**Kick-off: worn lower-body exoskeleton for assisted walking and lifting**

Our rehabilitation and logistics partners want a lower-body exoskeleton that helps tired or weak legs to walk, climb stairs and lift. We will build 50 a year. I leave processes and suppliers to you.

**Assistance.** Each hip and knee needs 16 Nm continuously and 35 Nm in short peaks. Unloaded speed is 180°/s at the hip and 300°/s at the knee. From upright standing, the hip moves 95° forward and 15° back, and the knee bends 80°. Each leg must also step 15° sideways and turn out 25°. The wearer sets the assistance by hand at the hip.

**Fit.** One machine is shared, and is adjusted without tools. Wearers measure 350 to 410 mm from hip to knee and 300 to 360 mm from knee to ankle. They keep their own flat shoes on, 285 to 310 mm long outside.

**Size and mass.** The target is 14 kg. Arms must swing past, so nothing may stand out more than 110 mm from the side of the hip. Behind the back the limit is 180 mm.

**Energy.** It runs three hours at a mean draw of 55 W. It is a 36 V system and charges from our existing 42 V, 3 A chargers.

**Safety.** If power fails, the wearer must be able to walk on. A stop control must lie under the wearer's hand. Someone may lean on the back of the machine with 250 N. No cable may hang outside where it can snag. We will have it assessed to ISO 13482.

**Environment.** Dry indoor rooms, with no washing down.

# The design

I size the joints for 40 Nm, a little over the 35 Nm asked. With the shortest thigh, the thigh cuff sits 146 mm below the hip axis, so the wearer feels 40 / 0.146 = 274 N there. Everything between cuff and back has to carry that force. The machine's own weight, just under 16 kg or about 155 N, is small beside it, but the wearer feels it all day.

**A hip that turns where the wearer's hip turns**

Three hip motions are needed, and only flexion is driven. Turning out happens about an upright line inside the buttock. A plain pin would have to stand behind the lumbar plate, 65 mm too far back. At 25° of turn-out the leg would then slide 2 × 65 × sin 12.5° = 28 mm along the wearer. A pin for the side step could sit on its proper axis, but that axis is 930 mm up, behind the seat, where the wearer sits down on it.

So both free motions run on curved rails above the seat, with their centres in the body. The first rail is screwed to a 6 mm lumbar plate and carries a carriage. The second stands on the carriage and carries the pelvic arm. Five needle cam followers run in the first and six in the second, each allowed 1,570 N.

On the first rail the tracks are 62 mm apart and the cuff pulls 271 mm below the lower one. The single upper roller therefore takes 274 × 271 / 62 = 1,200 N. On the second rail the tracks are about 40 mm apart, so each jaw has two rollers. I estimate 1,480 N on the worst of them at the hip's peak. Both rails are 450 HB wear steel, milled in the hard state. A spring on the carriage roughly balances the hanging leg.

The arm shells end 100 mm from the middle. If they reached into the pack's cover, 82 mm from the middle, they would meet behind the spine at about 20° of turn-out with both legs spread 15°. At 25° the upper rear edge of each end lies 125 × sin 25° − 15 × cos 25° + 5 = 44.2 mm inside the side step's axis, and so 90 − 44.2 × cos 15° − 166 × sin 15° = 4.3 mm short of the middle. By the same sum the elbows stay almost 6 mm short of it, and the bus cables 4 mm where they enter the shells.

**A drive flat enough to swing an arm past**

A motor stacked on its reducer is the obvious drive. The reducer ends 56 mm out and the motor adds 36. With cover and inner pad that makes about 100 mm, and a hand dial on top takes it past the 110 allowed. I put the motor 88 mm beside the axis instead and join the two with a toothed belt. The pod becomes long and flat, and the dial's top is 96 mm from the wearer.

All four joints use the same drive. A 24 to 48 tooth belt stage and a bought 25:1 planetary reducer give 50:1. The 60 mm frameless motor gives 0.45 Nm continuously. At an assumed 85% efficiency that is 0.45 × 50 × 0.85 = 19 Nm, which I rate at 18. The peak of 40 Nm takes 9.4 A at 0.10 Nm/A. The reducer is rated at 20 Nm, with 45 Nm peak. At 300°/s the knee's motor turns at 2,500 rpm and generates 26 V, below the 30 V of an empty battery.

The wearer has to feel torque, not position, and friction in the gearing blurs what the motor current says. So the output runs through a torsion disc of 42CrMo4 with a 9 mm stem. At 40 Nm its shear is 16T/πd³ = 280 MPa, and it winds up about 0.7°. Two magnet rings, one turning with each end of the stem, are read together, and their difference gives the torque. The output turns in one slim crossed-roller bearing, 50 × 66 × 8. Hardened 8 mm pins with urethane buffers end the travel. There is no brake to lock an unpowered leg. But a weak leg would drop if power failed or the stop was pressed on a stair or while lifting, so each knee driver needs a small energy store, on which it then brakes the motor while that foot bears weight, and soon lets go; force and time are to be tested.

**Length, ankle and shoe**

Thigh and shank each telescope by 70 mm. A sprung tooth drops into one of eight notches, 10 mm apart. The notch flanks are slanted square to the latch's pivot, so load does not lift the tooth. Below each pod a free side hinge lets the leg follow bowed or knocked knees.

At the ankle I weigh a rigid strut to the sole against a soft link. A strut would put the machine's weight on the floor, but its joint would have to line up with the wearer's ankle in pitch and roll. I choose a moulded TPU accordion with a wire rope inside, which bends both ways. The price is that the weight hangs on the waist belt and cuffs. The overshoe's toe slides 40 mm on a sprung plate to take different shoes.

**The back**

The battery is 46 mm deep. Behind the circuit boards it would make the pack deeper, so it goes below them, and the pack ends 162 mm behind the wearer's back. The pack hangs on a 3 mm folded chassis whose side flanges carry a lean up to four spacers. The battery slides in from below behind a hatch and is charged in place.

**Making fifty**

At 50 a year, tools for 35 different shells, wings and fittings make no sense. They are sintered in PA12, the shells with walls of about 2 mm, and painted where they show. The structure is milled 7075 and 6061, with laser-cut plates and turned motor parts. The ankle spring is moulded and the treads are pressed. Pads are cut from flat foam. Motors, reducers, bearings, encoders, lace winders, battery and buttons are bought.

**Cables, assembly and service**

Each drive has its own bus cable from the pack. A comb grips all four, and below it each lies in an open loop that gives when the leg comes in. They run inside the arms. The knee's cable crosses the hip at its axis, where bending changes its length least, and lies in a slack loop inside the thigh. Cables are made up with their plugs on, so cable ways are open slots and closed holes pass the plugs.

Motors and drives are built first on the bench. Rails and carriages go on the lumbar plate, then arms, hip drives and links. Each thigh follows with its slide, knee drive and cuff, then the shank with its slide, cuff and overshoe. The waist wings come next, and the pack last. To take a leg off, I remove the knee liner, unplug the bus through a window in the thigh plate, and draw the hinge pin by its puller thread.

**Check against the brief**

- Mass, 14 kg: missed. My tally is just under 16 kg, still to be weighed. I see no cheap way to lose 2 kg, and the larger rollers below add to it: can the buyer live with a little over 16?
- Torque, 16 and 35 Nm: motor and gearing give 18 and 40. Whether the closed pods, which have no fans, shed the heat of 16 Nm held continuously has still to be worked out and tested. With the hip alone at the 35 Nm asked, the rollers hold, at 1,480 × 35 / 40 = 1,295 N of the 1,570 allowed. With hip and knee peaking together it is missed: at 35 Nm each I estimate up to 1,560 N on a roller in a deep bend, barely inside the 1,570 allowed, but about 1,900 N on a straighter leg if the wearer holds against it. The controller must therefore cap the hip and knee of a leg at 42 Nm together, whichever way they push. With 40 Nm at the hip, the 2 Nm left for the knee add 2 × (1,900 − 1,480 × 35 / 40) / 35 = 35 N, which makes about 1,515 N. That is under 4% inside, on an estimate, so the roller loads must be measured before anyone relies on the cap, and the cap lowered if they come out higher. The cap stays until larger rollers and tracks, chosen for the drives' full 40 Nm, 1,900 × 40 / 35 = 2,170 N, with a margin, are in. Their size, and the room for them in rails, carriage and jaws, have still to be worked out.
- Speed: met unloaded, at 200 and 340°/s. Torque at speed on a low battery is to be tested.
- Flexion: met, with hip 108° forward and 21° back, and knee 90°. Deep squats and low chairs are out of reach.
- Side step and turn-out: met for one leg, at 20° and 30°, and by the sum above for both legs spread 15° and turned out 25°. With both legs at their stops, 20° and 30°, the same sum puts the shells 18 mm and the elbows over 12 mm past the middle, so they would collide: the stops must still be drawn in toward 15° and 25°. Whether the free loops of the bus cables rub on each other in that stance is to be tested.
- Hand setting at the hip: met, by a dial on each side.
- Leg lengths: met, 344 to 414 mm and about 295 to 365 mm, without tools. Pelvis width is not adjustable: 304 mm between the hip pads.
- Shoes: met, about 277 to 317 mm.
- Standing out: met, 96 mm at the hip and 162 mm behind the back.
- Three hours: met on paper with a new battery, 180 Wh / 55 W = 3.3 h. That is 9% over on its rated charge; what it really gives down to 30 V must be measured, and a larger one found if that is too little. An aged one will fall short. Once it holds less than 3 × 55 = 165 Wh, 92% of new, it must be replaced.
- Charging: met, through a 42 V, 3 A socket.
- Walking without power: missed on a stair or while lifting, where a weak leg would drop, until the knee drivers' energy store is worked out: its size, its place and when it lets go. On the level it is to be tested, since 50:1 has to be pushed backwards.
- Stop control: a mushroom button on the right waist wing opens two switches in series. It lies 1,103 mm up, nearer the elbow than a hanging hand, so its reach is not yet shown: short and tall wearers must try it, and the button must move if they miss it.
- Lean of 250 N: to be tested. I estimate 154 MPa in the chassis at 300 N.
- No cable hanging outside: missed for two thin sensor leads at each ankle, which cross the open gaps between the ankle spring's folds, and for the bus cables, which the short arm shells leave bare beside the pack. Soft sleeves must cover both. How they are held, and how they follow the ankle spring's 24 + 22 = 46 mm of travel and the turning arm, has still to be worked out.
- Dry rooms: met, with sealed output bearings and overlapping covers only.
- ISO 13482: to be tested.

The model below still lacks the larger rollers and tracks, the closer stops for side step and turn-out, the knee drivers' energy stores and the soft sleeves. I release nothing for wear before they are in and the open tests are passed.

design.py (build123d, millimetres) builds the pieces and their assembly, and ends with product, the parts list, where each made piece names the folder of its shop programs. Its other words: bodies: what moves as one, the first standing still; joins: how the copies of a body hold; joints: a tree, each at 0 in the pose drawn; stops: copies that meet at the end of a range; couples: gears, screws, belts and cables; followers: pushed along until they touch; springs: their two ends; cables: drawn only; order: each copy with the way it comes from, and how far; show: about six seconds of the product at work; slings: cloth or cord fast to two bodies; yearly: how many are made in a year; spec: the ratings, loads, sizes and flows of such a product; drives: what moves each axis; balances: it walks, flies, swims or balances. Part 1 of 5:

FILE: design.py
"""Lower-body exoskeleton: a lumbar pack, two pelvic arms on curved rails, driven hips and knees, telescoping legs, overshoes."""
import math
from collections import defaultdict
from contextlib import contextmanager
from functools import cache

from build123d import *


# The wearer faces -x and the left leg lies at -y. Along a leg, t runs rearward, s up the link and w outward.
# --- Axes and pose
HIP = (-2, -158, 881)  # left hip axis, on the pod's inner face
THIGH = 394
POD_TILT = 41
HIP_POSE, KNEE_POSE = 4.5, 21.5  # flexion of the links as they stand
THIGH_SPLAY, SHANK_SPLAY = -2.5, 6  # side hinges, inward
TOE_OUT = {"Left": 5, "Right": 13}
HIP_RANGE, KNEE_RANGE = (-21, 108), (-2, 90.5)  # flexion from the wearer's upright stand
ABDUCTION, ROTATION = (-10, 20), (-5, 30)
ABDUCTION_AXIS = (-90, 930)  # y, z
ROTATION_AXIS = (45, -85)  # x, y: the centre of the arm's curve
ANKLE, FOOT_YAW, ANKLE_RANGE, ANKLE_ROLL = (126, -110), 6, (-15, 25), (-10, 10)
WALL, SEAM, BONDED_PIN = 2, 0.3, 3.1  # the last is the hole for a 3 mm pin in a sintered piece

# --- Drive, the same in all four joints; levels are w
MOTOR_S, MOTOR_TRAVEL = 88, (-1.5, 2.5)  # the motor slides in two slots: in to put the belt on slack, out to draw it tight
HOUSING_R, HOUSING_END = 48, 126
FOOT_W, HOUSING_W, DECK_W, REDUCER_W = 12, 17, 21, 37
BEARING_BORE, BEARING_D, BEARING_B = 50, 66, 8  # slim crossed-roller ring CRBS508: 6.2 kN and 175 Nm static
BEARING_TOP = HOUSING_W + BEARING_B
SHOULDER_D, RACE_D, RING_T, RING_BORE, REDUCER_PILOT, ENCODER_W = 61, 55, 3, 63, 80, (28, 31)
RING_CIRCLE, OUTPUT_CIRCLE, HUB_CIRCLE, MOTOR_CIRCLE = 88, 55, 43, 68
SCREW_EDGE = 7.5  # 1.5 d from each output screw to any edge of the disc and the link
DISC_D, DISC_W, HUB_W, HUB_BORE = OUTPUT_CIRCLE + 2 * SCREW_EDGE, 7, 11, 36
DISC_WINDOW, WINDOW_CIRCLE = 12, 44
STEM_D, STEM_FILLET, FLANGE_D, FLANGE_W, FLANGE_CIRCLE, PILOT = 9, 2, 28, (28, 33), 21, (10, 2)  # the torsion disc's stem
FEET, FOOT_THREAD = [(t, s) for t in (-37, 37) for s in (66, 108)], 10.5  # the lower two threads end blind in the ribs
FORK_HALF, FORK_ROOT, EAR_SCREWS, EAR_W = 45, 123, [(-34.5, 120), (34.5, 120)], 32
DECK_RIB = [(29, 30), (33, 30), (33, 61.5), (HOUSING_R, 61.5), (HOUSING_R, 112), (40, 112, 2), (40, 75, 4.2), (29, 64, 4)]  # from the bearing's ring, inside the shell's lug, along the deck's edge
BOARD_HOLES = [(t, MOTOR_S + s) for t in (-24, 24) for s in (-28, 28)]
SHELL_SCREWS = [(-38, 52), (38, 52)]
LINER_SCREWS = [(-37, 77), (37, 77), (0, 138)]
KNEE_LINER_SCREWS, PLUG_WINDOW = [*LINER_SCREWS[:2], (-26, 135), (26, 135)], (20, 152)  # half width and end of the thigh plate's window over the bus plug
CAN_D, CAN_FLANGE, CAN_W, CAN_TOP, STATOR_D, ROTOR_D, ROTOR_BORE = 64, 76, 24, 57, 60, 36, 14
STACK = (30, 45)
MOTOR_BEARINGS = (22, 51)
SHAFT_D, SHAFT_FLAT, SHAFT_W, SHAFT_HOLE = 8, 3.5, (14.5, 65.5), 14
PULLEY_W, MOTOR_TEETH, INPUT_TEETH, BELT_PITCH, REDUCTION = 57.5, 24, 48, 3, 25
DRIVER_BOARD, BOARD_T = (56, 66), 1.6
PIN_D = 5
STOP_R, STOP_PIN, STOP_SEAT, STOP_BOSS, BUFFER_D, BUFFER_W = 46, 8, 16, 12.5, 12, 5

# --- Links and slides
LINK_W, LINK_R, NECK, NECK_TOP = 2, 50, 24, 10.5
BLOCK_R, BLOCK_HALF, BLOCK_END = 58, 28, 77
SIDE_PIN, MID_W, SHOULDER = 71.5, 23, 79
LUG, LUG_ROOT = (8.7, 15.8), 1.5
SLIDER_T, SLEEVE_W, PLATE_W, SLEEVE_WALL, EDGE_R = 20, (12, 37), 7, 6, 4
THIGH_HALF, SHANK_HALF = 28, 25  # half widths of the sliding members
THIGH_MOUTH, SHANK_MOUTH = 252, -200  # s from the knee
THIGH_INSERT, SHANK_INSERT = 74, 54
THIGH_SLIDE, SHANK_SLIDE = (-50, 20), (-60, 10)
NOTCH_PITCH, NOTCH, TOOTH_U = 10, (5.4, 7, 4.6), 8
NOTCH_SLANT = 27  # the flanks stand square to the latch's pivot, so that no load lifts it
LATCH_AXIS, LATCH_PIN, LATCH_TOOTH, LATCH_SPRING_U, LATCH_LIFT = (27, 8), 2.5, (18.4, 22.9), 39, 13
LINER_LENGTH, LINER_U, LINER_PEG, STOP_INSET = 100, 51, 2.5, 7.5
PLATE_SCREW_U = (10, 36, 72, 104)

# --- Pods: rows of w, lower radius, upper radius, distance between them
KNEE_SHELL = [(1.5, 53.5, 48.5, 106), (10, 55, 50, 106), (30, 55, 49.6, 106), (52, 53, 46, 106)]
KNEE_CAP = [(52.3, 53, 46, 106), (60, 51.7, 43.8, 101), (67, 50.2, 41.8, 95), (70, 48, 39.5, 93)]
HIP_COVER = [(40, 44, 44, 103), (54, 43.5, 42, 98), (67, 41, 37, 90), (70, 38.5, 34.5, 88)]
POST_W, POD_SEAM_W, HIP_POD_R = 32, 22, 56
TROUGH = (114, 24, 3)  # length, width, depth
DRIVER_CAPS = [(t, -1.4) for t in (-22.6, 22.6)]  # from the motor's axis
DIAL_W, DIAL_BOARD_W, DIAL_BOARD_D, DIAL_SCREW, DIAL_RANGE, DIAL_TICKS = 75, 67, 46, 19, 50, 19
DIAL_PEG_R, DIAL_PEG_D, DIAL_RIB = 15, 4, 2
# Pelvic arm beyond the pod: upper and lower edge of its inner face, and its thickness
ARM = [((60, -159, 1028), (121, -152, 953), 50), ((102, -154, 1061), (132, -134, 985), 40), ((129, -127, 1087), (138, -112, 1009), 36.5),
       ((139.5, -99, 1101), (140.5, -92, 1023), 34), ((140, -72, 1106), (140, -72, 1029), 34)]
ARM_STRAIGHT = (0, 33, 66, 100)
ARM_END_Y, LINER_END = -100, (72, 989)  # the shell ends clear of the other one with both legs spread and turned out, and the liner at this x and z
ARM_PLATE_T, ARM_PLATE_END, ARM_FOOT_T = 6, 114.5, 10
ARM_FORK_ROOT = (126, 8)  # its place and the radius of its corners
ARM_FOOT_SCREWS = [(108, 966), (98, 986), (108, 1001), (96, 1001)]  # x, z
EDGE_STRIP, TOP_STRIP, ROOT_STRIP = (5, 0.8, 1.2), (58, 30), (-21, 16)  # depth, lip and back; start and length on the arm plate's top edge and in its fork

# --- Hip rails, on five and six cam followers
LUMBAR_X = (104, 110)
ROLLER_D, ROLLER_W, ROLLER_STUD, ROLLER_GAP = 10, 6, 10, 1  # IKO CFS5: 1,570 N allowed
ROLLER_SHANK, ROLLER_LEAD = 5, 5.3  # its stud is plain for 5 and threaded M5 for 5; each seat begins with a reamed lead
TRACK_W, TRACK_DEPTH, TRACK_WALL = ROLLER_D + 0.06, 7.5, 2.5
RAIL_WEB, RAIL_R, GUIDE_R = 3, (84, 138), 110  # the carriage lies between the two radii
RAIL_ROLLERS, GUIDE_ROLLERS = ((4, 26), (14,)), (9, 23)  # degrees inward of upright: inner and outer track; the closed slot
RAIL_SCREWS = [(91, a) for a in (2, 15, 28, 41)] + [(130, a) for a in (6, 19, 32)]
SPRING_POST, SPRING_ANCHOR, SPRING_X = (154, 8), (-7, 1140), 119
TURN_R, TURN_Z, TURN_WEB = (96, 111), (1010, 1057), 4
TURN_SPAN, TURN_TOP_SPAN, TURN_SCREWS = (-27, 28.5), (-21, 22.5), (-4, 14)
JAW_ANGLE, JAW_HALF, JAW_ROLLERS, JAW_SCREWS, JAW_T = -11.5, 9.5, (-6, 6), (-3, 3), 11
UPPER_JAW_ANGLE, UPPER_JAW_HALF, UPPER_JAW_ROLLERS = -12, 7.5, (-3, 3)  # at the drive's peak no roller carries more than 1,480 N
ARM_ELBOW_R = (111.7, 122.5)

# --- Pack and waist
PACK = [(1023, 244, 77), (1075, 249, 78), (1130, 244, 76), (1195, 228, 71)]  # z, rear face, its half width
PACK_FLOOR, PACK_FRONT, PACK_HALF, PACK_TOP = (993, 234, 70), 150, 86, (1190, 1179)
WINDOW_TOP, HATCH_HALF, PACK_WALL, LID_T = 1111, 60, 2.2, 2.8
HANDLE_FRONT = [(108, 1111), (107, 1155), (101, 1200), (84, 1233), (45, 1247), (0, 1250)]
HANDLE_REAR = [(86, 1111), (85, 1155), (83.5, 1195), (74, 1216), (40, 1226), (0, 1229)]
HANDLE_X, HANDLE_LEAN = (106, 149.5), 6
HANDLE_SCREWS, HANDLE_FOOT = [(way * y, z) for y, z in ((70, 1176), (81, 1158)) for way in (-1, 1)], (10, 1146)  # through bolts; the foot's thickness and lower edge
NUT = (7, 3.2)
CHASSIS_X, CHASSIS_T, CHASSIS_Z, CHASSIS_HALF, CHASSIS_FLANGE = 185, 3, (998, 1172), 66.5, (1034, 16)  # the side flanges' lower end and depth
SPACERS = [(-48, 1134), (48, 1134), (-33, 1164), (33, 1164)]
COVER_SCREWS = [(y, z) for y in (-61, 61) for z in (1098, 1160)]
PACK_BOARD, PACK_BOARD_Z, PACK_BOARD_HOLES = (104, 68), 1133, [(a, b) for a in (-47, 47) for b in (-29, 29)]
BATTERY, BATTERY_Z, BATTERY_KEY, HATCH_SCREW_X = (46, 111, 84), 1006, (199, 202, 2.5), 174  # ten 21700 cells in their case
BAY_Z, BAY_PLAY, BAY_WALL, BAY_SCREWS = (1021, 1088), 0.3, 2.4, [(y, z) for y in (-62, 62) for z in (1040, 1078)]
DOCK, DOCK_SCREWS, DOCK_BLADES = (38, (31, 47), 7), [(35, 1093.8), (43, 1093.8)], (200, 214)  # length, sides, height
COMB_X, COMB_SCREWS, LACE_X = (150, 154), [(-31, 1138), (31, 1138)], 129
RESISTOR, RESISTOR_SCREWS = (50, 26, 10), [(-21, 1167), (21, 1167)]
BUTTONS = {"Charge socket": (174, -15), "Power button": (174, 15)}
PAD_SCREWS = [(y, z) for y in (-82, 82) for z in (1012, 1148)]
WAIST_CENTRE, WAIST_R, WAIST_T, WAIST_SPAN, WAIST_Z = (-20, 42), 201, 14, (45, -32), (1067, 1151, 1139)
WAIST_PIVOT, BRACKET_Z, BRACKET_SCREWS, WAIST_DIAL = (6, 7.7), 1126, (-69, -79), 62
WAIST_PIN, ROOT_LACE_Y, ROOT_LACE_R, ROOT_LEAD_Y = 4, (3, 5.2), 8, -4.5  # the laces pass outside the hinge's pin, and the stop lead inside it
BELT_WIDTH, BELT_T, BELLY_X = 46, 1.5, -192

# --- Cuffs
CUFF_H, CUFF_R, CUFF_T, CUFF_PIVOT, CUFF_SLANT, CUFF_SWING = 60, 84, 12, (42, -4), 25, 16.5
CUFF_PIN, CUFF_PIN_D, CUFF_ROOT, KNUCKLE_R, KNUCKLES = (0, -2), 5, 10, 7, (7, 21, 23)  # 15.5 Nm on the stop faces puts 1,800 N on the pin
FRONT_ARC, TONGUE_ARC, DIAL_ARC, CUFF_SCREW = 46, 13, 25, 14
TEE_DEPTH, TEE_HALF, TEE_PLAY, BARB = 7.2, 25, 0.3, 0.8
BELT_SLIT, BELT_PIN, TONGUE_PIN_ARC, BELT_BAR_ARC = 3.6, 4, 5.5, {"Thigh": 45, "Shank": 30, "Waist": 55}
BAR_D, BAR_HALF, BAR_NECK, BAR_NECK_Z = 4, 26.5, (2.8, 1.5), 24.25  # the bar in a belt's end, with a neck for each lace
PAD_T, PAD_H, PAD_FROM, POD_PAD_T = 8, 52, 12, 5
CUFFS = {"Thigh": (198, 80, -155), "Shank": (-145, 57, -112)}  # s from the knee, arc of the rear wing, w of the belt
FRONT_WING_POSE = {"Thigh": 10, "Shank": -10}  # outward
WINDER, WAIST_WINDER, WINDER_SEAT = (26, 8), (34, 10), 11  # diameter and depth
WINDER_D, WINDER_H = WINDER
LACE_Y, LACE_Z, LACE_WAY, WAIST_LACE_Z = 3.4, 22, 2.4, 1147  # the passage of the winders' wire
LACE_POST_D, LACE_POSTS = 20, ((11, 32.7), (22, 34.9), (22, -13.6))  # angle and height: the waist's laces run round these
STOP_ARC, STOP_PANEL, STOP_LEAD_Z = 44, 17, 1142  # the stop button on the right waist wing

# --- Ankle and overshoe: x outward, y rearward from the ankle
SPRING_Z, SPRING_WIDTH, SPRING_DEPTH, SPRING_T, FOLDS, SPRING_DRAFT = (90, 174), 38, 26, 4, 8, 0.5
PLUG, PLUG_Y, SOCKET_T = (28, SPRING_T, 14), -2, 19  # width, thickness and height of the spring's two plugs
PLUG_SCREWS = [[(z, x) for x in (-9, 9)] for z in (SPRING_Z[0] - 6, SPRING_Z[1] + 6)]
SPRING_BORE, CORE_D, CORE_Y, CORE_HOLE, CORE_STOP, CORE_PLAY = 6, 2, 4.5, 3.3, (6, 5), 22
COLUMN, COLUMN_SCREWS = (19, -11, 16), [(-12, 3), (12, 3)]  # half width, front and rear of the column under the spring
TREAD_T, GROOVE, GROOVE_PITCH = 4, (3, 2.5), 18
HEEL_Y, HEEL_FRONT, HEEL = -29, -126, [(TREAD_T, 52), (18, 56), (48, 54), (92, 46)]
TOE_Y, TOE_REAR, TOE = -256, -218, [(TREAD_T, 60, 63), (14, 62, 66), (30, 62, 66), (52, 55, 59), (74, 36, 42)]
FOOT_PLATE_Z, FOOT_PLATE_Y, FOOT_PLATE_HALF, INSOLE_Z = (8, 14), (-84, -258), 51, 16.4
FOOT_SLIDE, FOOT_PEG_Y, FOOT_SPRING_Y, FOOT_PEG_X = (-30, 10), -232, -146, 19
SENSORS, SENSOR_D, SENSOR_T, SENSOR_SEAT = ((-50, INSOLE_Z), (-243, FOOT_PLATE_Z[1])), 25, 0.25, 1  # y, and the face that each is sunk in
FOOT_SCREWS = [(x, y) for x in (-38, 38) for y in (-94, -116)]
STRAP_PIVOT, STRAP_TILT, STRAP_WIDTH, STRAP_T, STRAP_RISE, STRAP_SIDE = (-72, 50), 45, 52, 2, 108, 56
STRAP_LEVEL, STRAP_END, STRAP_TAKE_UP = 2.7, 30, 25  # its free end in the plate
EYELET, STRAP_EYES = (4.2, 5, 8.5, 0.3), [(x, STRAP_END + 10) for x in (-16, 16)]  # bore, barrel, rim and its thickness

PRESS, SLIP = 0.02, 0.05  # a dowel's hole is reamed under or over its size
CLEAR = {2.5: 2.9, 3: 3.4, 4: 4.5, 5: 5.5, 6: 6.6}
PITCH = {2.5: 0.45, 3: 0.5, 4: 0.7, 5: 0.8, 6: 1}
SUB, CUT_TO = Mode.SUBTRACT, Mode.INTERSECT
ALONG_X = Plane.YZ  # sketch in y, z
ALONG_Y = Plane.ZX  # sketch in z, x


# --- Sketches and features
def polar(r, angle, about=(0, 0)):
    return (about[0] + r * math.cos(math.radians(angle)), about[1] + r * math.sin(math.radians(angle)))


def circle_of(d, count, first=0, about=(0, 0)):
    return [polar(d / 2, first + k * 360 / count, about) for k in range(count)]


def swing(near, far, half):
    """The angle at which the edge of a face, near from the pivot, meets the face opposite, far from it."""
    return math.degrees(math.asin(far / math.hypot(near, half)) - math.atan2(near, half))


def outline(*corners):
    """A polygon; a third number rounds that corner."""
    points, runs = [Vector(c[0], c[1]) for c in corners], []
    for k, corner in enumerate(corners):
        p, a, b = points[k], (points[k - 1] - points[k]).normalized(), (points[(k + 1) % len(points)] - points[k]).normalized()
        r, half = corner[2] if len(corner) > 2 else 0, math.acos(max(-1, min(1, a.dot(b)))) / 2
        runs.append([p + a * (r / math.tan(half)), p + (a + b).normalized() * (r / math.sin(half) - r), p + b * (r / math.tan(half))] if r else [p])
    with BuildSketch() as sketch:
        with BuildLine():
            for before, run in zip(runs[-1:] + runs, runs):
                if (before[-1] - run[0]).length > 1e-6:
                    Line(before[-1], run[0])
                if len(run) > 1:
                    ThreePointArc(*run)
        make_face()
    return sketch.face()


def both(*corners):
    """A polygon from its half at positive x."""
    return outline(*corners, *[(-c[0], *c[1:]) for c in corners[::-1] if c[0]])


def oblong(x0, x1, y0, y1, r=0):
    return outline((x0, y0, r), (x1, y0, r), (x1, y1, r), (x0, y1, r))


def disc(d, at=(0, 0)):
    with BuildSketch() as sketch:
        with Locations(at):
            Circle(d / 2)
    return sketch.face()


def slot(a, b, d):
    with BuildSketch() as sketch:
        SlotCenterPoint(((a[0] + b[0]) / 2, (a[1] + b[1]) / 2), b, d)
    return sketch.face()


def egg(lower, upper, distance):
    """Two circles on the y axis and their tangents."""
    lean, top = math.degrees(math.asin((lower - upper) / distance)), (0, distance)
    with BuildSketch() as sketch:
        with BuildLine():
            ThreePointArc(polar(lower, 180 - lean), (0, -lower), polar(lower, lean))
            Line(polar(lower, lean), polar(upper, lean, top))
            ThreePointArc(polar(upper, lean, top), (0, distance + upper), polar(upper, 180 - lean, top))
            Line(polar(upper, 180 - lean, top), polar(lower, 180 - lean))
        make_face()
    return sketch.face()


def sector(r0, r1, a0, a1, about=(0, 0), round_ends=False):
    with BuildSketch() as sketch:
        with BuildLine():
            for r in (r0, r1):
                ThreePointArc(*[polar(r, a, about) for a in (a0, (a0 + a1) / 2, a1)])
            for a, out in ((a0, a0 - a1), (a1, a1 - a0)):
                tip = polar((r1 - r0) / 2, a + math.copysign(90, out), polar((r0 + r1) / 2, a, about))
                ThreePointArc(polar(r0, a, about), tip, polar(r1, a, about)) if round_ends else Line(polar(r0, a, about), polar(r1, a, about))
        make_face()
    return sketch.face()


def bow(a, middle, b, thickness):
    """A band along the arc through three points."""
    arc = Edge.make_three_point_arc(a, middle, b)
    c = arc.arc_center
    first, mid, last = (math.degrees(math.atan2(p[1] - c.Y, p[0] - c.X)) for p in (a, middle, b))
    span = (last - first) % 360 - 360 * ((mid - first) % 360 > (last - first) % 360)
    return sector(arc.radius - thickness / 2, arc.radius + thickness / 2, first, first + span, (c.X, c.Y))


def pad(sketch, z0, z1, mode=Mode.ADD, on=Plane.XY):
    """Extrudes one sketch, or a list of them, between two levels."""
    faces = [f for s in (sketch if isinstance(sketch, list) else [sketch]) for f in s.faces()]
    extrude([f.moved(on.offset(z0).location) for f in faces], amount=z1 - z0, dir=on.z_dir, mode=mode)


def pocket(sketch, z0, z1, on=Plane.XY):
    pad(sketch, z0, z1, SUB, on)


def holes(points, d, z0, z1, on=Plane.XY):
    pocket([disc(d, p) for p in points], z0, z1, on)


def spun(*profile):
    """The solid that a profile of (radius, z) sweeps about z."""
    with BuildPart() as part:
        revolve(outline(*profile).moved(Plane.XZ.location), Axis.Z)
    return part.solid()


def sunk(points, d, face, way, depth, on=Plane.XY):
    """Countersunk holes for ISO 10642 screws, from the level face in the direction way."""
    rim = 1.12 * d + 0.05
    tool = spun((0, face), (rim, face), (CLEAR[d] / 2, face + way * (rim - CLEAR[d] / 2)), (CLEAR[d] / 2, face + way * depth), (0, face + way * depth))
    add([tool.moved(on.location * Pos(*p)) for p in points], mode=SUB)


def tapped(points, d, face, way, depth, on=Plane.XY):
    """Blind tapped holes: the thread, and the core drilled three pitches deeper."""
    holes(points, d, face, face + way * depth, on)
    holes(points, d - PITCH[d], face, face + way * (depth + 3 * PITCH[d]), on)


def lofted(faces, ruled=False):
    return Solid.make_loft([f.outer_wire() for f in faces], ruled)


def pod(rows, inset=0):
    return lofted([egg(a - inset, b - inset, s).moved(Pos(0, 0, w)) for w, a, b, s in rows])


def mirrored(piece):
    with BuildPart() as part:
        add(piece)
        mirror(about=Plane.YZ, mode=Mode.REPLACE)
    return part.part


def hinged(angle):
    """The turn of a link about its side hinge."""
    return Pos(0, -SIDE_PIN, MID_W) * Rot(angle, 0, 0) * Pos(0, SIDE_PIN, -MID_W)


# --- Frames of the left leg, before it is turned out
UPRIGHT = Plane(HIP, x_dir=(1, 0, 0), z_dir=(0, -1, 0)).location
HIP_POD = UPRIGHT * Rot(0, 0, -POD_TILT)
PELVIS_FROM_POD = Plane(HIP_POD.inverse())
HIP_LINK = UPRIGHT * Rot(0, 0, -HIP_POSE)
KNEE_POD = HIP_LINK * hinged(THIGH_SPLAY) * Pos(0, -THIGH, 0)
KNEE_LINK = KNEE_POD * Rot(0, 0, KNEE_POSE)
SHANK = KNEE_LINK * hinged(SHANK_SPLAY)
FOOT = Pos(*ANKLE) * Rot(0, 0, FOOT_YAW - 90)
STRAP = Plane((STRAP_SIDE, *STRAP_PIVOT), x_dir=(0, *polar(1, STRAP_TILT)), z_dir=(1, 0, 0)).location
WAIST_LEFT = Pos(*polar(WAIST_R, WAIST_SPAN[0] - 90, WAIST_CENTRE)) * Rot(0, 0, WAIST_SPAN[0] + 180)
CUFF_HINGE = Pos(*CUFF_PIVOT) * Rot(0, 0, -CUFF_SLANT)
LINK_SWEEP = {"hip": [POD_TILT - HIP_POSE - a for a in HIP_RANGE[::-1]], "knee": [KNEE_POSE + a for a in KNEE_RANGE]}  # from straight down the pod
STOP_OFFSET = math.degrees(math.asin((NECK + BUFFER_D / 2) / STOP_R))
STOP_ANGLES = {name: (first - STOP_OFFSET, last + STOP_OFFSET) for name, (first, last) in LINK_SWEEP.items()}
STOP_HOLES = [polar(STOP_R, way * a - 90) for way in (-1, 1) for pair in STOP_ANGLES.values() for a in pair]  # one housing serves all four joints


# --- Pelvic arm and hip pod, in the hip pod's frame
def arm_stations():
    """Plane, half width and thickness of each section of the arm."""
    into = HIP_POD.inverse()
    edges = [(Vector(-HIP_POD_R, s, 0), Vector(HIP_POD_R, s, 0), 57) for s in ARM_STRAIGHT]
    edges += [((into * Pos(*top)).position, (into * Pos(*low)).position, h) for top, low, h in ARM]
    middles, stations = [(top + low) / 2 for top, low, _ in edges], []
    for k, (top, low, h) in enumerate(edges):
        across = (low - top).normalized()
        along = Vector(0, 1, 0) if k < 4 else middles[min(k + 1, len(edges) - 1)] - middles[k - 1]
        stations.append((Plane(middles[k], x_dir=across, z_dir=across.cross(across.cross(along))), (low - top).length / 2, h))
    return stations


def arm_section(plane, half, h):
    """The shell's wall: open toward the wearer, full-shouldered outside."""
    def skin(a, top):
        side = [(a - 1, 1.5), (a - 0.2, 6), *[(a * math.cos(t) ** 0.44, 10 + (top - 10) * math.sin(t) ** 0.44) for t in map(math.radians, (1, 8, 24, 45, 66, 82))]]
        return [plane.from_local_coords(p) for p in (*side, (0, top), *[(-x, y) for x, y in side[::-1]])]
    outer, inner = skin(half, h), skin(half - WALL, h - WALL)
    steps = [0, 0.4, 0.9, 1.7, 2.5, 3.3, 4.2, 5.4, 7.5]
    steps += [15 - u for u in steps[-2::-1]]
    return Face(Wire([Edge.make_spline(outer, parameters=steps), Edge.make_line(outer[-1], inner[-1]), Edge.make_spline(inner[::-1], parameters=steps), Edge.make_line(inner[0], outer[0])]))


@cache
def arm_skin():
    sections = [arm_section(*station) for station in arm_stations()]
    with BuildPart() as part:
        add(lofted(sections))
        revolve(sections[0].split(Plane.YZ.offset(30), Keep.TOP), Axis((0, 0, 0), (0, 0, -1)), 180)
        pocket(egg(*[r + SEAM for r in HIP_COVER[0][1:3]], HIP_COVER[0][3]), 34, 70)
    return part.part


def link_slot(first, last):
    """What the link's neck sweeps in a pod's rim, between two angles from straight down."""
    edge = lambda a, way: [polar(NECK + 7, a - 90 + way * 90, polar(r, a - 90)) for r in (0, 90)]
    return outline(*edge(first, -1), *[polar(110, first + (last - first) * k / 4 - 90) for k in range(5)], *edge(last, 1)[::-1], (0, 10))


@cache
def make_left_arm_shell():
    with BuildPart() as part:
        add(arm_skin())
        pocket(egg(64, 64, 108), POD_SEAM_W, 70)
        pocket(link_slot(*LINK_SWEEP["hip"]), 0, NECK_TOP + 1)
        pocket(turn_sector(60, TURN_R[1] + 1, -30, 20), ARM_ELBOW_Z[0], TURN_Z[1], PELVIS_FROM_POD)  # the rotation rail and its rollers pass the lower wall
        pocket(turn_sector(60, ARM_ELBOW_R[1] + 0.7, -25, 20), 980, TURN_WEB_Z[0], PELVIS_FROM_POD)
        pocket(turn_sector(60, 95, -48, -38), 1050, 1085, PELVIS_FROM_POD)  # these two clear the abduction rail
        pocket(turn_sector(60, 89, -74, -55), 1028, 1062, PELVIS_FROM_POD)
        pocket(oblong(100, 200, ARM_END_Y, 0), 980, 1120, PELVIS_FROM_POD)
        pad([oblong(t * 0.88, t * 1.45, s - 6, s + 6) for t, s in SHELL_SCREWS], HOUSING_W - 4, HOUSING_W)  # lugs
        holes(SHELL_SCREWS, CLEAR[3], HOUSING_W - 4, HOUSING_W)
    return part.part


@cache
def make_left_hip_cap():
    with BuildPart() as part:
        add(arm_skin())
        pad(egg(64 - SEAM, 64 - SEAM, 108), POD_SEAM_W + SEAM, 70, CUT_TO)
        pad([oblong(t * 0.88, t * 1.44, s - 6, s + 6) for t, s in SHELL_SCREWS], 26, POST_W)  # lugs
        pad([disc(9, p) for p in SHELL_SCREWS], DECK_W, 26)
        holes(SHELL_SCREWS, CLEAR[3], DECK_W, POST_W)
    return part.part


def cable_trough():
    """Takes the cable that runs on down the leg to the joint's axis, and the tops of the driver's two capacitors."""
    caps = [(t, MOTOR_S + s) for t, s in DRIVER_CAPS]
    pad(slot((0, 0), (0, TROUGH[0]), TROUGH[1] + 4), -TROUGH[2] - 1.4, -1)
    pad(slot(*caps, 13.4), -2.4, -1)
    pocket(slot((0, 0), (0, TROUGH[0]), TROUGH[1]), -TROUGH[2], LINK_W)
    pocket(slot(*caps, 10.4), -1, LINK_W)


@cache
def make_left_arm_liner():
    with BuildPart() as part:
        add(lofted([oblong(1 - half, half - 1, -1, 1.1).moved(plane.location) for plane, half, _ in arm_stations()]))
        pocket(oblong(-70, 70, -5, 70), -5, 5)
        pad(both((HIP_POD_R - 1, 1 - HIP_POD_R, HIP_POD_R - 1), (HIP_POD_R - 1, 70)), -1, 1.1)
        pocket(turn_sector(60, 140, -49, 20), 950, 1120, PELVIS_FROM_POD)  # room for the rotation rail
        pocket(turn_sector(60, 140, -57, -40), 1006, 1120, PELVIS_FROM_POD)
        pocket(oblong(LINER_END[0], 160, -200, -100), LINER_END[1], 1120, PELVIS_FROM_POD)  # and for the abduction rail, in a wide stance with the toes out
        pad([disc(9, p) for p in LINER_SCREWS], -1, FOOT_W - ARM_PLATE_T)
        sunk(LINER_SCREWS, 3, -1, 1, 8)
        holes(LINER_SCREWS, 6.8, -4, -1)
        cable_trough()
    return part.part


def pod_pad(plan, screws):
    """Foam on a liner, round the cable's trough and the screws."""
    return plan - slot((0, 0), (0, TROUGH[0]), TROUGH[1] + 4.6) - slot(*[(t, MOTOR_S + s) for t, s in DRIVER_CAPS], 14) - [disc(7.5, p) for p in screws]


def hip_pad():
    return pod_pad(both((HIP_POD_R - 3, 3 - HIP_POD_R, HIP_POD_R - 3), (HIP_POD_R - 3, 98, 10)), LINER_SCREWS[:2])


def knee_pad():
    _, a, b, s = KNEE_SHELL[0]
    return pod_pad(egg(a - 2, b - 2, s), KNEE_LINER_SCREWS)


@cache
def make_hip_pad():
    with BuildPart() as part:
        pad(hip_pad(), -1 - POD_PAD_T, -1)
    return part.part


@cache
def make_knee_pad():
    with BuildPart() as part:
        pad(knee_pad(), -1 - POD_PAD_T, -1)
    return part.part


def shell_posts(top):
    """Two posts with heat-set inserts, by which the screws from the body side draw a cap down."""
    pad([disc(8, p) for p in SHELL_SCREWS], POST_W, top)
    holes(SHELL_SCREWS, 4, POST_W, POST_W + 7)


@cache
def make_hip_cover():
    dial = (0, MOTOR_S)
    with BuildPart() as part:
        add(pod(HIP_COVER))
        add(spun((0, 66), (33, 66), (33, 72), (31, DIAL_W), (0, DIAL_W)).moved(Pos(*dial)))
        add(pod(HIP_COVER, WALL - 0.4).moved(Pos(0, 0, -WALL)), mode=SUB)
        holes([dial], 56, 60, DIAL_W - WALL)
        holes([(0, 0)], 104, 39, 45)
        holes([dial], 8.4, 60, DIAL_W)
        pocket([oblong(-0.6, 0.6, -51, -42).moved(Pos(*dial) * Rot(0, 0, DIAL_RANGE * (2 * k / (DIAL_TICKS - 1) - 1))) for k in range(DIAL_TICKS)], 69.4, 71)  # the dial's ticks
        pad(disc(DIAL_PEG_D, polar(DIAL_PEG_R, -90, dial)), DIAL_W - 1, DIAL_W + 4)  # its stop
        posts = [(0, MOTOR_S + way * DIAL_SCREW) for way in (-1, 1)]
        pad([disc(6, p) for p in posts], DIAL_BOARD_W + 1, DIAL_W - 1)
        holes(posts, 1.7, DIAL_BOARD_W + 1, DIAL_W - 0.9)
        shell_posts(55)
    return part.part


@cache
def make_hip_dial():
    with BuildPart() as part:
        add(spun((0, -4.5), (4, -4.5), (4, -3.25), (3, -3.25), (3, -2.5), (4, -2.5), (4, 0.5), (8, 0.5), (8, 0), (9.5, 0), (9.5, 9), (21, 9), (25.5, 2), (25.5, 0.5), (27.5, 0.5), (27.5, 4, 1.5), (24.5, 6), (23.5, 13, 1.5), (10, 14.6, 30), (0, 14.6)))
        holes([(0, 0)], 4.1, -4.5, -2.5)  # seat of the magnet
        rib = DIAL_RANGE + math.degrees(math.asin((DIAL_PEG_D + DIAL_RIB) / 2 / DIAL_PEG_R))
        pad([oblong(-DIAL_RIB / 2, DIAL_RIB / 2, -21, -9).moved(Rot(0, 0, way * rib)) for way in (-1, 1)], 0.8, 9.5)  # these meet the cover's peg at the ends of the scale
    return part.part


# --- Knee pod
@cache
def make_left_knee_shell():
    with BuildPart() as part:
        add(pod(KNEE_SHELL))
        add(pod([(1, *[r + 0.9 for r in KNEE_SHELL[0][1:3]], KNEE_SHELL[0][3]), *KNEE_SHELL[1:3], (52.5, *KNEE_SHELL[3][1:])], WALL), mode=SUB)
        pocket(egg(60, 55, 106) - egg(54.7, 49.5, 106), POD_SEAM_W - SEAM, POD_SEAM_W + SEAM)  # the lower seam, as a groove
        half = THIGH_HALF + SLEEVE_WALL + SEAM
        pocket(oblong(-10, SLEEVE_W[1] + SEAM, -half, half, EDGE_R), HOUSING_END - 6, 170, ALONG_Y)
        pocket(link_slot(*LINK_SWEEP["knee"]), 0, NECK_TOP + 1)
        pad([oblong(t * 0.88, t * 1.35, s - 6, s + 6) for t, s in SHELL_SCREWS], DECK_W, POST_W)  # lugs
        holes(SHELL_SCREWS, CLEAR[3], DECK_W, POST_W)
    return part.part


@cache
def make_knee_cap():
    _, a, b, s = KNEE_SHELL[-1]
    with BuildPart() as part:
        add(pod(KNEE_CAP))
        add(pod([(52, a - 1.8, b - 1.8, s), (60, *KNEE_CAP[1][1:]), (65.5, *KNEE_CAP[2][1:]), (68, *KNEE_CAP[3][1:])], WALL), mode=SUB)
        pad(egg(a - 2.3, b - 2.3, s) - egg(a - 3.6, b - 3.6, s), 49.5, 54)  # lip
        shell_posts(68.5)
    return part.part


@cache
def make_knee_liner():
    _, a, b, s = KNEE_SHELL[0]
    with BuildPart() as part:
        pad(egg(a - 0.3, b - 0.3, s), -1, 1.4)
        fillet(part.edges().group_by(Axis.Z)[0], 1.5)
        pad((egg(a - 0.3, b - 0.3, s) - egg(a - 2.3, b - 2.3, s)) & oblong(-33.8, 33.8, s, 170), 1, PLATE_W - SEAM)
        pad([disc(9, p) for p in KNEE_LINER_SCREWS], 1, PLATE_W)
        sunk(KNEE_LINER_SCREWS, 3, -1, 1, 11)
        cable_trough()
    return part.part


# --- Pack and handle
def pack_plan(z, rear, half, inset=0):
    front = half + PACK_HALF - 76
    return outline((PACK_FRONT - 10 - inset, -front + inset), (rear - 5 - inset, -half + inset, 15 - inset), (rear + 1 - inset, 0, 200), (rear - 5 - inset, half - inset, 15 - inset), (PACK_FRONT - 10 - inset, front - inset)).moved(Pos(0, 0, z))


PACK_SLOPE = (PACK_TOP[0] - PACK_TOP[1]) / 70
PACK_LID = Plane((157, 0, PACK_TOP[0]), x_dir=(1, 0, -PACK_SLOPE), z_dir=(PACK_SLOPE, 0, 1))


@cache
def pack_body(inset):
    with BuildPart() as part:
        add(lofted([pack_plan(*row, inset) for row in PACK]))
        add(lofted([pack_plan(PACK_FLOOR[0] + inset, *PACK_FLOOR[1:], inset), pack_plan(*PACK[0], inset)]))
        split(bisect_by=PACK_LID.offset(-LID_T * inset / PACK_WALL), keep=Keep.BOTTOM)
    return part.part


@cache
def pack_skin():
    lean = math.tan(math.radians(HANDLE_LEAN))
    with BuildPart() as part:
        add(pack_body(0))
        add(pack_body(PACK_WALL), mode=SUB)
        brow = PACK_TOP[0] + 0.2
        pocket(outline((1210, 100), (1210, 175), (brow - 16 * PACK_SLOPE, 175), (brow, PACK_FRONT + (brow - WINDOW_TOP) * lean, 4), (WINDOW_TOP, PACK_FRONT), (WINDOW_TOP, 100)), -100, 100, ALONG_Y)
        window = outline((WINDOW_TOP, 100), (WINDOW_TOP, 176, 7), (1067, 182, 120), (1025, 182), (PACK_FLOOR[0] - 0.3, 184, 6), (PACK_FLOOR[0] - 0.3, 200), (980, 200), (980, 100))
        pocket(window, 20, 100, ALONG_Y)
        pocket(window, -100, -20, ALONG_Y)
        pocket(oblong(100, HATCH_SCREW_X - 7, -21, 21), 980, 1010)
    return part.part


@cache
def make_pack_cover():
    with BuildPart() as fittings:  # bosses, and a stop for the battery
        pad([disc(8, p) for p in COVER_SCREWS], CHASSIS_X + CHASSIS_T, 260, on=ALONG_X)
        pad(oblong(216, 260, -30, 30), BATTERY_Z + BATTERY[2] + 0.2, BATTERY_Z + BATTERY[2] + 2.2)
        add(pack_body(1), mode=CUT_TO)
    with BuildPart() as part:
        add(pack_skin())
        add(fittings.part)
        pocket(oblong(-HATCH_HALF, HATCH_HALF, 960, PACK[0][0] - 2, 3), 160, 260, ALONG_X)
        pocket(oblong(7, 60, -44, 44, 6), -0.6, 1, PACK_LID)
        holes([(x - 157, y) for x, y in BUTTONS.values()], 16.2, -5, 1, PACK_LID)
        holes(COVER_SCREWS, 4, CHASSIS_X + CHASSIS_T, CHASSIS_X + CHASSIS_T + 8, ALONG_X)
    return part.part


@cache
def make_battery_hatch():
    screw = [(HATCH_SCREW_X, 0)]
    with BuildPart() as part:
        add(pack_skin())
        pad(oblong(0.5 - HATCH_HALF, HATCH_HALF - 0.5, 960, PACK[0][0] - 2.5, 3), 160, 260, CUT_TO, ALONG_X)
        pad([oblong(194, 224, y - 1, y + 1) for y in (-35, 35)], PACK_FLOOR[0] + 1, BATTERY_Z)  # ribs under the battery
        pad(disc(11, screw[0]), PACK_FLOOR[0] + 1, CHASSIS_Z[0])
        pad(outline((1014, 236.5), (1014, 239.8), (1019, 241.3), (1020.4, 240.7), (1026, 241.8), (1026, 239)), -8, 8, on=ALONG_Y)  # hook
        sunk(screw, 3, PACK_FLOOR[0], 1, 6)
    return part.part


def handle_arch(points, x, inset, drop=0):
    side = [(y - inset * (y > 50), z - inset * (z > 1205) - drop * (z == points[0][1])) for y, z in points]
    lean = math.tan(math.radians(HANDLE_LEAN))
    curve = [Vector(x + (z - WINDOW_TOP) * lean, y, z) for y, z in (*side, *[(-y, z) for y, z in side[-2::-1]])]
    return Face(Wire([Edge.make_spline(curve, parameters=list(range(len(curve)))), Edge.make_line(curve[-1], curve[0])]))

@cache
def make_handle():
    middle = [((a[0] + b[0]) / 2 + 1.5 * (a[0] > 0), (a[1] + b[1]) / 2 + 1.5 * (a[1] > 1190)) for a, b in zip(HANDLE_FRONT, HANDLE_REAR)]
    front, rear = HANDLE_X
    with BuildPart() as part:
        add(lofted([handle_arch(HANDLE_FRONT, front, 0), handle_arch(middle, (front + rear) / 2, 0), handle_arch(HANDLE_REAR, rear, 0)]))
        add(lofted([handle_arch(HANDLE_FRONT, front - 1, 5, 2), handle_arch(middle, (front + rear) / 2, 8, 2), handle_arch(HANDLE_REAR, rear + 1, 4, 2)]), mode=SUB)
        pocket(oblong(1090, WAIST_Z[1] + 3, 90, 137, 6), -120, 120, ALONG_Y)
        pad(both((97, -LUMBAR_X[1] - 5), (81.5, -156)).moved(Rot(0, 0, 90)), 1185, 1188)
        (thick, low), x = HANDLE_FOOT, LUMBAR_X[1]
        pad(both((0, 1182), (57, 1182, 6), (64, low, 4), (87.5, low, 2), (87.5, 1155), (99.5, 1155), (99.5, 1188)), x, x + thick, on=ALONG_X)
        holes(HANDLE_SCREWS, CLEAR[4], x, x + thick, ALONG_X)
        pocket([hexagon(NUT[0] + 0.2).moved(Pos(*p)) for p in HANDLE_SCREWS], x + thick - NUT[1] - 0.2, x + thick, ALONG_X)
    return part.part


@cache
def make_lumbar_liner():
    x = LUMBAR_X[0]
    with BuildPart() as part:
        pad(both((60, 988, 20), (95, 1002, 20), (92, 1190, 25)), x - 8, x, on=ALONG_X)
        fillet(part.edges().group_by(Axis.X)[0], 5)
        pocket(both((59, 991, 17), (92, 1004, 17), (89, 1187, 22)) - [disc(11, p) for p in PAD_SCREWS], x - 6, x, ALONG_X)
        pad([oblong(y - 1, y + 1, 990, 1188) for y in (-45, 0, 45)] + [oblong(-91, 91, z - 1, z + 1) for z in (1030, 1090, 1135)], x - 6, x - 1, on=ALONG_X)  # ribs
        holes(PAD_SCREWS, 4.2, x - 8, x, ALONG_X)
        holes(PAD_SCREWS, 7, x - 8, x - 6, ALONG_X)
    return part.part


# --- Wings and cuffs, in the frame of their hinge: x along the wing, y outward, z along the pin
def wing_band(r, inner, outer, a0, a1):
    return sector(r + inner, r + outer, 90 - a0, 90 - a1, (0, -r))


def along_wing(r, angle):
    """The frame so many degrees along a wing."""
    return Pos(0, -r) * Rot(0, 0, -angle) * Pos(0, r)


def on_wing(r, angle, out):
    return along_wing(r, angle) * Plane((0, out, 0), x_dir=(0, 0, 1), z_dir=(0, 1, 0)).location


def lace_way(r, a0, a1, z0, z1):
    pocket(wing_band(r, LACE_Y - LACE_WAY / 2, LACE_Y + LACE_WAY / 2, a0, a1), z0, z1)


def lace_ways(a0, a1):
    for z in (-LACE_Z, LACE_Z):
        lace_way(CUFF_R, a0, a1, z - 1.5, z + 1.5)


def winder_seat(at, size=WINDER):
    """A round boss with the winder's pocket."""
    add(spun((0, -15), (17, -15), (24, -11), (23.5, -1), (22.5, 0), (0, 0)).moved(at))
    holes([(0, 0)], size[0] + 0.2, -size[1], 0, Plane(at))


def tee(grow, root, back=0):
    """The buckle's T, from its root to its head; it is drawn pulled against the lips."""
    return outline(*[(x, way * y) for way in (1, -1) for x, y in ((root, 1.9 + grow), (-3.6 + 0.05 * (grow > 0), 1.9 + grow), (-3.6 + 0.05 * (grow > 0), 3.6 + grow), (-TEE_DEPTH - back, 3.6 + grow))[::way]])


def tongue_socket(at, edge):
    """The tongue's T slides up a funnel to the slot's closed end, on which the suit's weight bears. A leaf snaps under it; its tab at the wing's lower edge frees it."""
    on, back, end = Plane(at), -TEE_DEPTH - 0.5, TEE_HALF + TEE_PLAY
    pocket(tee(TEE_PLAY, 1, 0.5), -edge, end, on)
    add(lofted([tee(TEE_PLAY + k, 1, 0.5).moved(at * Pos(0, 0, z)) for k, z in ((0.8, -edge), (0, 3 - edge))], ruled=True), mode=SUB)
    pocket(oblong(back - 4.6, back + 0.1, -3.7, 2.7), -edge, -8, on)
    leaf = outline((-7, back - 2.2), (-7, back), (-end, back), (-end, BARB - TEE_DEPTH), (-end - 0.6, BARB - TEE_DEPTH), (-end - 4, back), (-edge - 2, back, 0.8), (-edge - 2, back - 2.2, 0.8))
    pad(leaf, -3, 2, on=Plane(at * ALONG_Y.location))


def belt_slit(r, a0, a1):
    pocket(wing_band(r, -BELT_SLIT / 2, BELT_SLIT / 2, a0, a1), -BELT_WIDTH / 2 - 0.8, BELT_WIDTH / 2 + 0.8)


def on_band(r, angle):
    return tuple(along_wing(r, angle).position)[:2]


def bar_ways(r, angle, inside, edge):
    """The belt's bar goes in from a wing's edge; the laces are laid in its necks through two windows under the pad."""
    holes([on_band(r, angle)], BAR_D + 0.3, 0, edge)
    holes([(-21, 0), (21, 0)], 9.6, -4, 1, Plane(on_wing(r, angle, inside)))


WAIST_ARC = WAIST_SPAN[0] - WAIST_SPAN[1]
WAIST_BELT_Z = 1103
ROOT_LACE_CENTRE = (0, ROOT_LACE_Y[0] - ROOT_LACE_R)


def waist_wing(with_winder):
    half, (low, root, tip) = WAIST_T / 2, [z - WAIST_BELT_Z for z in WAIST_Z]
    reach, lace, lead = WAIST_R * math.sin(math.radians(WAIST_ARC)), WAIST_LACE_Z - WAIST_BELT_Z, STOP_LEAD_Z - WAIST_BELT_Z
    with BuildPart() as part:
        pad(wing_band(WAIST_R, -half, half, -4, WAIST_ARC) & oblong(-WAIST_PIVOT[0], 300, -300, 20), low, root)
        pocket(outline((root, 60), (tip, reach + 10), (root + 5, reach + 10), (root + 5, 60)), -250, 20, ALONG_Y)
        pocket(outline((low - 1, -8), (low + 28, -8), (low + 22, 24, 20), (low, 62, 20), (low, 78), (low - 1, 78)), -30, 20, ALONG_Y)  # clears the arm and its spring in a side step
        fillet([e for e in part.edges() if e.geom_type != GeomType.LINE], 2.5)
        for first, floor in ((11, low + 15), (18, low + 9), (23, low + 3)):  # passage
            pocket(wing_band(WAIST_R, 2 - half, half - 2, first, WAIST_DIAL - 8 if with_winder else WAIST_ARC - 5), floor, tip - 3)
        for a0, a1, top in ((11, 19, lace + 1), (18, 31, lace - 3)):
            pocket(wing_band(WAIST_R, -2, 4.6, a0, a1), tip - 4, top)
        for a, z in LACE_POSTS[:1] if with_winder else LACE_POSTS:
            pad(disc(LACE_POST_D, (z, 0)), 1 - half, half - 1.2, on=Plane(on_wing(WAIST_R, a, 0)))
        for a in (16, 32) if with_winder else (16, 32, 46):
            holes([(0, 0)], 14, -3, 1, Plane(on_wing(WAIST_R, a, 2 - half)))
        z = BRACKET_Z - WAIST_BELT_Z
        pocket(oblong(-8, 5.5, -8, 5.4), z - 12.3, z + 12.3)
        holes([(0, 0)], WAIST_PIN + 0.1, low, root)
        way = wing_band(WAIST_R, LACE_Y - LACE_WAY / 2, ROOT_LACE_Y[1], -4, 12) + oblong(-8, 0, 0, LACE_Y)
        pocket(way - disc(2 * ROOT_LACE_R, ROOT_LACE_CENTRE), lace - 1.5, lace + 1.5)  # the laces leave over a round shoulder
        if with_winder:
            winder_seat(on_wing(WAIST_R, WAIST_DIAL, WINDER_SEAT), WAIST_WINDER)
            tongue_socket(along_wing(WAIST_R, WAIST_ARC), -low)
            holes([(ROOT_LEAD_Y, lead)], 3.4, -WAIST_PIVOT[0], 52, ALONG_X)  # the stop lead's way
            panel = on_wing(WAIST_R, STOP_ARC, STOP_PANEL)  # the stop button's boss, with a collar against the elbow
            add(spun((0, -12), (22, -12), (21, 9, 1), (18.5, 9, 1), (17, 0), (0, 0)).moved(panel))
            holes([(0, 0)], 26, -STOP_PANEL - half - 1, -LID_T, Plane(panel))
            holes([(0, 0)], 16.2, -LID_T, 0, Plane(panel))
            lace_way(WAIST_R, WAIST_DIAL - 9, WAIST_DIAL - 1, 10, 19)
        else:
            belt_slit(WAIST_R, WAIST_ARC - 6, WAIST_ARC + 1)
            bar_ways(WAIST_R, BELT_BAR_ARC["Waist"], 2 - half, low)
            pocket(wing_band(WAIST_R, -9, 9, WAIST_ARC - 1, WAIST_ARC - 0.85) - wing_band(WAIST_R, 0.5 - half, half - 0.5, 0, 90), low, root)  # the seam of its end cap, as a groove
    return part.part


@cache
def make_left_waist_wing():
    return waist_wing(False)


@cache
def make_right_waist_wing():
    return mirrored(waist_wing(True))


CUSHION_T, CUSHION_ARC, CUSHION_H = 8, (15, 73), 64


@cache
def make_wing_cushion():
    with BuildPart() as part:
        pad(wing_band(WAIST_R, -WAIST_T / 2 - CUSHION_T, -WAIST_T / 2, *CUSHION_ARC), -CUSHION_H / 2, CUSHION_H / 2)
    return part.part


def cuff_pad(arc):
    with BuildPart() as part:
        pad(wing_band(CUFF_R, -CUFF_T / 2 - PAD_T, -CUFF_T / 2, PAD_FROM, arc - 1), -PAD_H / 2, PAD_H / 2)
    return part.part


@cache
def make_thigh_pad():
    return cuff_pad(CUFFS["Thigh"][1])


@cache
def make_shank_pad():
    return cuff_pad(CUFFS["Shank"][1])


@cache
def make_front_pad():
    return cuff_pad(FRONT_ARC)


def lumbar_pad():
    return both((52, 998, 20), (75, 1008, 20), (75, 1182, 20))


@cache
def make_lumbar_pad():
    with BuildPart() as part:
        pad(lumbar_pad(), LUMBAR_X[0] - 8 - CUSHION_T, LUMBAR_X[0] - 8, on=ALONG_X)
    return part.part


def stop_corner(way, side):
    """The end of a stop face, in the hinge's frame: way is 1 on a wing and -1 on the centre, side is 1 outside. The faces point at the pin, and meet flat."""
    return polar(CUFF_ROOT, side * (90 - way * CUFF_SWING / 2), CUFF_PIN)


def knuckles(own, on=Plane.XY):
    """A hinge's eyes between these levels, and room for the other piece's."""
    holes([CUFF_PIN], 2 * KNUCKLE_R + 0.6, -CUFF_H / 2, CUFF_H / 2, on)
    for z0, z1, way in own:
        pad([disc(2 * KNUCKLE_R, CUFF_PIN), sector(KNUCKLE_R - 1, KNUCKLE_R + 1, *[90 * (1 - way) + side * (90 - CUFF_SWING / 2) for side in (-1, 1)], CUFF_PIN)], z0, z1, on=on)


def cuff_wing(arc):
    half, (middle, end, _), rim = CUFF_T / 2, KNUCKLES, CUFF_PIN[1] + CUFF_ROOT
    with BuildPart() as part:
        pad(wing_band(CUFF_R, -half, half, 3, arc), -CUFF_H / 2, CUFF_H / 2)
        fillet([e for e in part.edges() if e.geom_type == GeomType.CIRCLE], 3)
        pad(outline(CUFF_PIN, stop_corner(1, 1), (8, rim - 0.5, 1.5), (10.5, 3), (16.5, -6), (6, CUFF_PIN[1] - CUFF_ROOT, 4), stop_corner(1, -1)), -CUFF_H / 2, CUFF_H / 2)  # the raised rim at its root
        knuckles([(-end, -middle - 0.3, 1), (middle + 0.3, end, 1)])
        holes([CUFF_PIN], CUFF_PIN_D + 0.2, -end, end)
    return part.part


def rear_wing(which):
    arc, store = CUFFS[which][1], BAR_D / 2 + BELT_T + 0.2
    with BuildPart() as part:
        add(cuff_wing(arc))
        pocket(wing_band(CUFF_R, -store, store, 10, arc - 8), -BAR_HALF - 0.5, BAR_HALF + 0.5)  # the belt's store
        belt_slit(CUFF_R, arc - 9, arc + 1)
        bar_ways(CUFF_R, BELT_BAR_ARC[which], -store, CUFF_H / 2)
        lace_ways(0, 11)
        holes([(0, 0)], 10, -4, 1, Plane(on_wing(CUFF_R, arc - 15, -store)))
    return part.part


@cache
def make_thigh_rear_wing():
    return rear_wing("Thigh")


@cache
def make_shank_rear_wing():
    return rear_wing("Shank")


@cache
def make_left_front_wing():
    with BuildPart() as part:
        add(cuff_wing(FRONT_ARC))
        winder_seat(on_wing(CUFF_R, DIAL_ARC, WINDER_SEAT))
        tongue_socket(along_wing(CUFF_R, FRONT_ARC), CUFF_H / 2)
        lace_ways(0, DIAL_ARC - 3)
        lace_way(CUFF_R, DIAL_ARC - 4, DIAL_ARC + 1, -LACE_Z - 1.5, LACE_Z + 1.5)
    return part.part


@cache
def make_belt_tongue():
    with BuildPart() as part:
        pad(wing_band(CUFF_R, -5.5, 5.5, 0.3, TONGUE_ARC), 0.5 - CUFF_H / 2, CUFF_H / 2 - 0.5)
        fillet([e for e in part.edges() if e.geom_type == GeomType.CIRCLE], 3)
        pin = [on_band(CUFF_R, TONGUE_PIN_ARC)]  # the belt's hem lies round a pin behind the slit
        belt_slit(CUFF_R, TONGUE_PIN_ARC, TONGUE_ARC + 1)
        holes(pin, BELT_PIN + 2 * BELT_T + 0.8, -BELT_WIDTH / 2 - 0.8, BELT_WIDTH / 2 + 0.8)
        holes(pin, BELT_PIN + 0.1, -CUFF_H / 2, CUFF_H / 2)
        add(lofted([tee(k, 1).moved(Pos(0, 0, z)) for k, z in ((-1.2, -TEE_HALF), (0, 4 - TEE_HALF), (0, TEE_HALF - 4), (-1.2, TEE_HALF))], ruled=True))
    return part.part


@cache
def make_cuff_centre():
    face, (middle, _, end) = PLATE_W, KNUCKLES
    corner = lambda p: tuple((CUFF_HINGE * Pos(*p)).position)[:2]
    with BuildPart() as part:
        pad(both((32, face, 10), corner(stop_corner(-1, 1)), corner(CUFF_PIN), corner(stop_corner(-1, -1)), (24, face - 12, 20)), -CUFF_H / 2, CUFF_H / 2)
        for hinge in (CUFF_HINGE, Rot(0, 180, 0) * CUFF_HINGE):
            knuckles([(-CUFF_H / 2, -end, -1), (-middle, middle, -1), (end, CUFF_H / 2, -1)], Plane(hinge))
            holes([CUFF_PIN], CUFF_PIN_D + 0.1, -CUFF_H / 2, CUFF_H / 2, Plane(hinge))
            for z in (-LACE_Z, LACE_Z):
                pocket(outline((0, LACE_Y - LACE_WAY / 2), (0, LACE_Y + LACE_WAY / 2), (-19, LACE_Y + 0.4), (-19, LACE_Y - 3)), z - 1.5, z + 1.5, Plane(hinge))
        screws = [(0, -CUFF_SCREW), (0, CUFF_SCREW)]
        pocket([oblong(z - 1.5, z + 1.5, -27, 27) for z in (-LACE_Z, LACE_Z)], face - 5, face, ALONG_Y)  # the laces pass here
        holes(screws, 9.2, face - 12, face - 7, ALONG_Y)
        sunk(screws, 4, face - 7, 1, 7, ALONG_Y)
    return part.part


def belt(hinge, r0, bar_arc, arc, middle, tongue):
    """Webbing from the bar in a wing's store, out of its slit and through a middle point to the pin of a tongue; a hem at each end, sewn shut and bonded to its pin."""
    start, end, z = hinge * along_wing(r0, arc), tongue * along_wing(CUFF_R, TONGUE_ARC), (-BELT_WIDTH / 2, BELT_WIDTH / 2)
    with BuildPart() as part:
        pad(bow(tuple(start.position)[:2], middle, tuple(end.position)[:2], BELT_T), *z)
        for at, r, first, last, d in ((hinge, r0, bar_arc, arc, BAR_D), (tongue, CUFF_R, TONGUE_PIN_ARC, TONGUE_ARC, BELT_PIN)):
            pocket(oblong(-12, 0.2, -5, 5), -CUFF_H, CUFF_H, Plane(at * along_wing(r, last)))
            pad([wing_band(r, -BELT_T / 2, BELT_T / 2, first, last + math.degrees(1 / r)), disc(d + 2 * BELT_T, on_band(r, first))], *z, on=Plane(at))
            holes([on_band(r, first)], d + 0.04, *z, Plane(at))
    return part.part


BAR_END = [(BAR_D / 2 - 0.3, BAR_HALF), (BAR_D / 2, BAR_HALF - 0.3)]


@cache
def make_belt_bar():
    """Hardened: the waist belt's 610 N bend it to 620 MPa."""
    d, width = BAR_NECK
    half = [(0, BAR_HALF), *BAR_END, *[(r, BAR_NECK_Z + way * width / 2) for r, way in ((BAR_D / 2, 1), (d / 2, 1), (d / 2, -1), (BAR_D / 2, -1))]]
    with BuildPart() as part:
        add(spun(*half, *[(r, -z) for r, z in half[::-1]]))
    return part.part


FRONT_HINGE = {name: Rot(0, 180, 0) * CUFF_HINGE * Pos(*CUFF_PIN) * Rot(0, 0, pose) * Pos(*CUFF_PIN).inverse() for name, pose in FRONT_WING_POSE.items()}
WAIST_END = WAIST_LEFT * along_wing(WAIST_R, WAIST_ARC)


def cuff_belt(which):
    _, arc, w = CUFFS[which]
    return belt(CUFF_HINGE, CUFF_R, BELT_BAR_ARC[which], arc, (0, w), FRONT_HINGE[which] * along_wing(CUFF_R, FRONT_ARC))


@cache
def make_thigh_belt():
    return cuff_belt("Thigh")


@cache
def make_shank_belt():
    return cuff_belt("Shank")


@cache
def make_waist_belt():
    return belt(WAIST_LEFT, WAIST_R, BELT_BAR_ARC["Waist"], WAIST_ARC, (BELLY_X, 0), Rot(180, 0, 0) * WAIST_END)


def d_section(d, flat):
    return disc(d) & oblong(-d, d, -d, flat)


@cache
def make_winder_knob():
    with BuildPart() as part:
        add(spun((0, 0.4), (21.5, 0.4), (21.5, 4, 1.5), (18.8, 6, 1), (20.2, 15, 2), (8, 17, 30), (0, 17)))
        pocket(disc(33) - disc(13), 0, 12)
        pocket(d_section(8.2, 3.1), 0, 9)
    return part.part


# --- Lower shank, in the shank's frame
def notch_places(mouth, way, travel):
    return [mouth + way * (TOOTH_U + u) for u in range(travel[0], travel[1] + 1, NOTCH_PITCH)]


def notch_row(half, mouth, way, travel):
    """The latch's notches in a shallow groove on the rear edge."""
    row = notch_places(mouth, way, travel)
    pocket(oblong(min(row) - 4, max(row) + 4, MID_W - 4.5, MID_W + 4.5, 1.6), half - 0.5, half + 1, ALONG_X)
    for s in row:
        pocket(oblong(-NOTCH[1] / 2, NOTCH[1] / 2, -NOTCH[0] / 2, NOTCH[0] / 2, 1.1), -NOTCH[2], 3, Plane((half, s, MID_W), x_dir=(0, 0, 1), z_dir=(*polar(1, -way * NOTCH_SLANT), 0)))


def stop_groove(half, mouth, way, travel, stop_u):
    """The groove in which the sleeve's pin ends the travel."""
    pocket(slot(*[(half - STOP_INSET, mouth + way * (stop_u + u + math.copysign(0.2, -u))) for u in travel], 3.4), MID_W - SLIDER_T / 2, MID_W - SLIDER_T / 2 + 2.5)


THIGH_STOP_U, SHANK_STOP_U = 48, 38
ELBOW_S, ELBOW_R, SHANK_BOSS = -262, 47, -13
BOSS = [(0, -21, 21, -13, 12.6), (9, -21.8, 21.3, -13.8, 13.4), (18, -22.2, 21, -14.2, 13.6), (40, -17, 14, -12, 11)]  # height over the ankle spring, and the sides
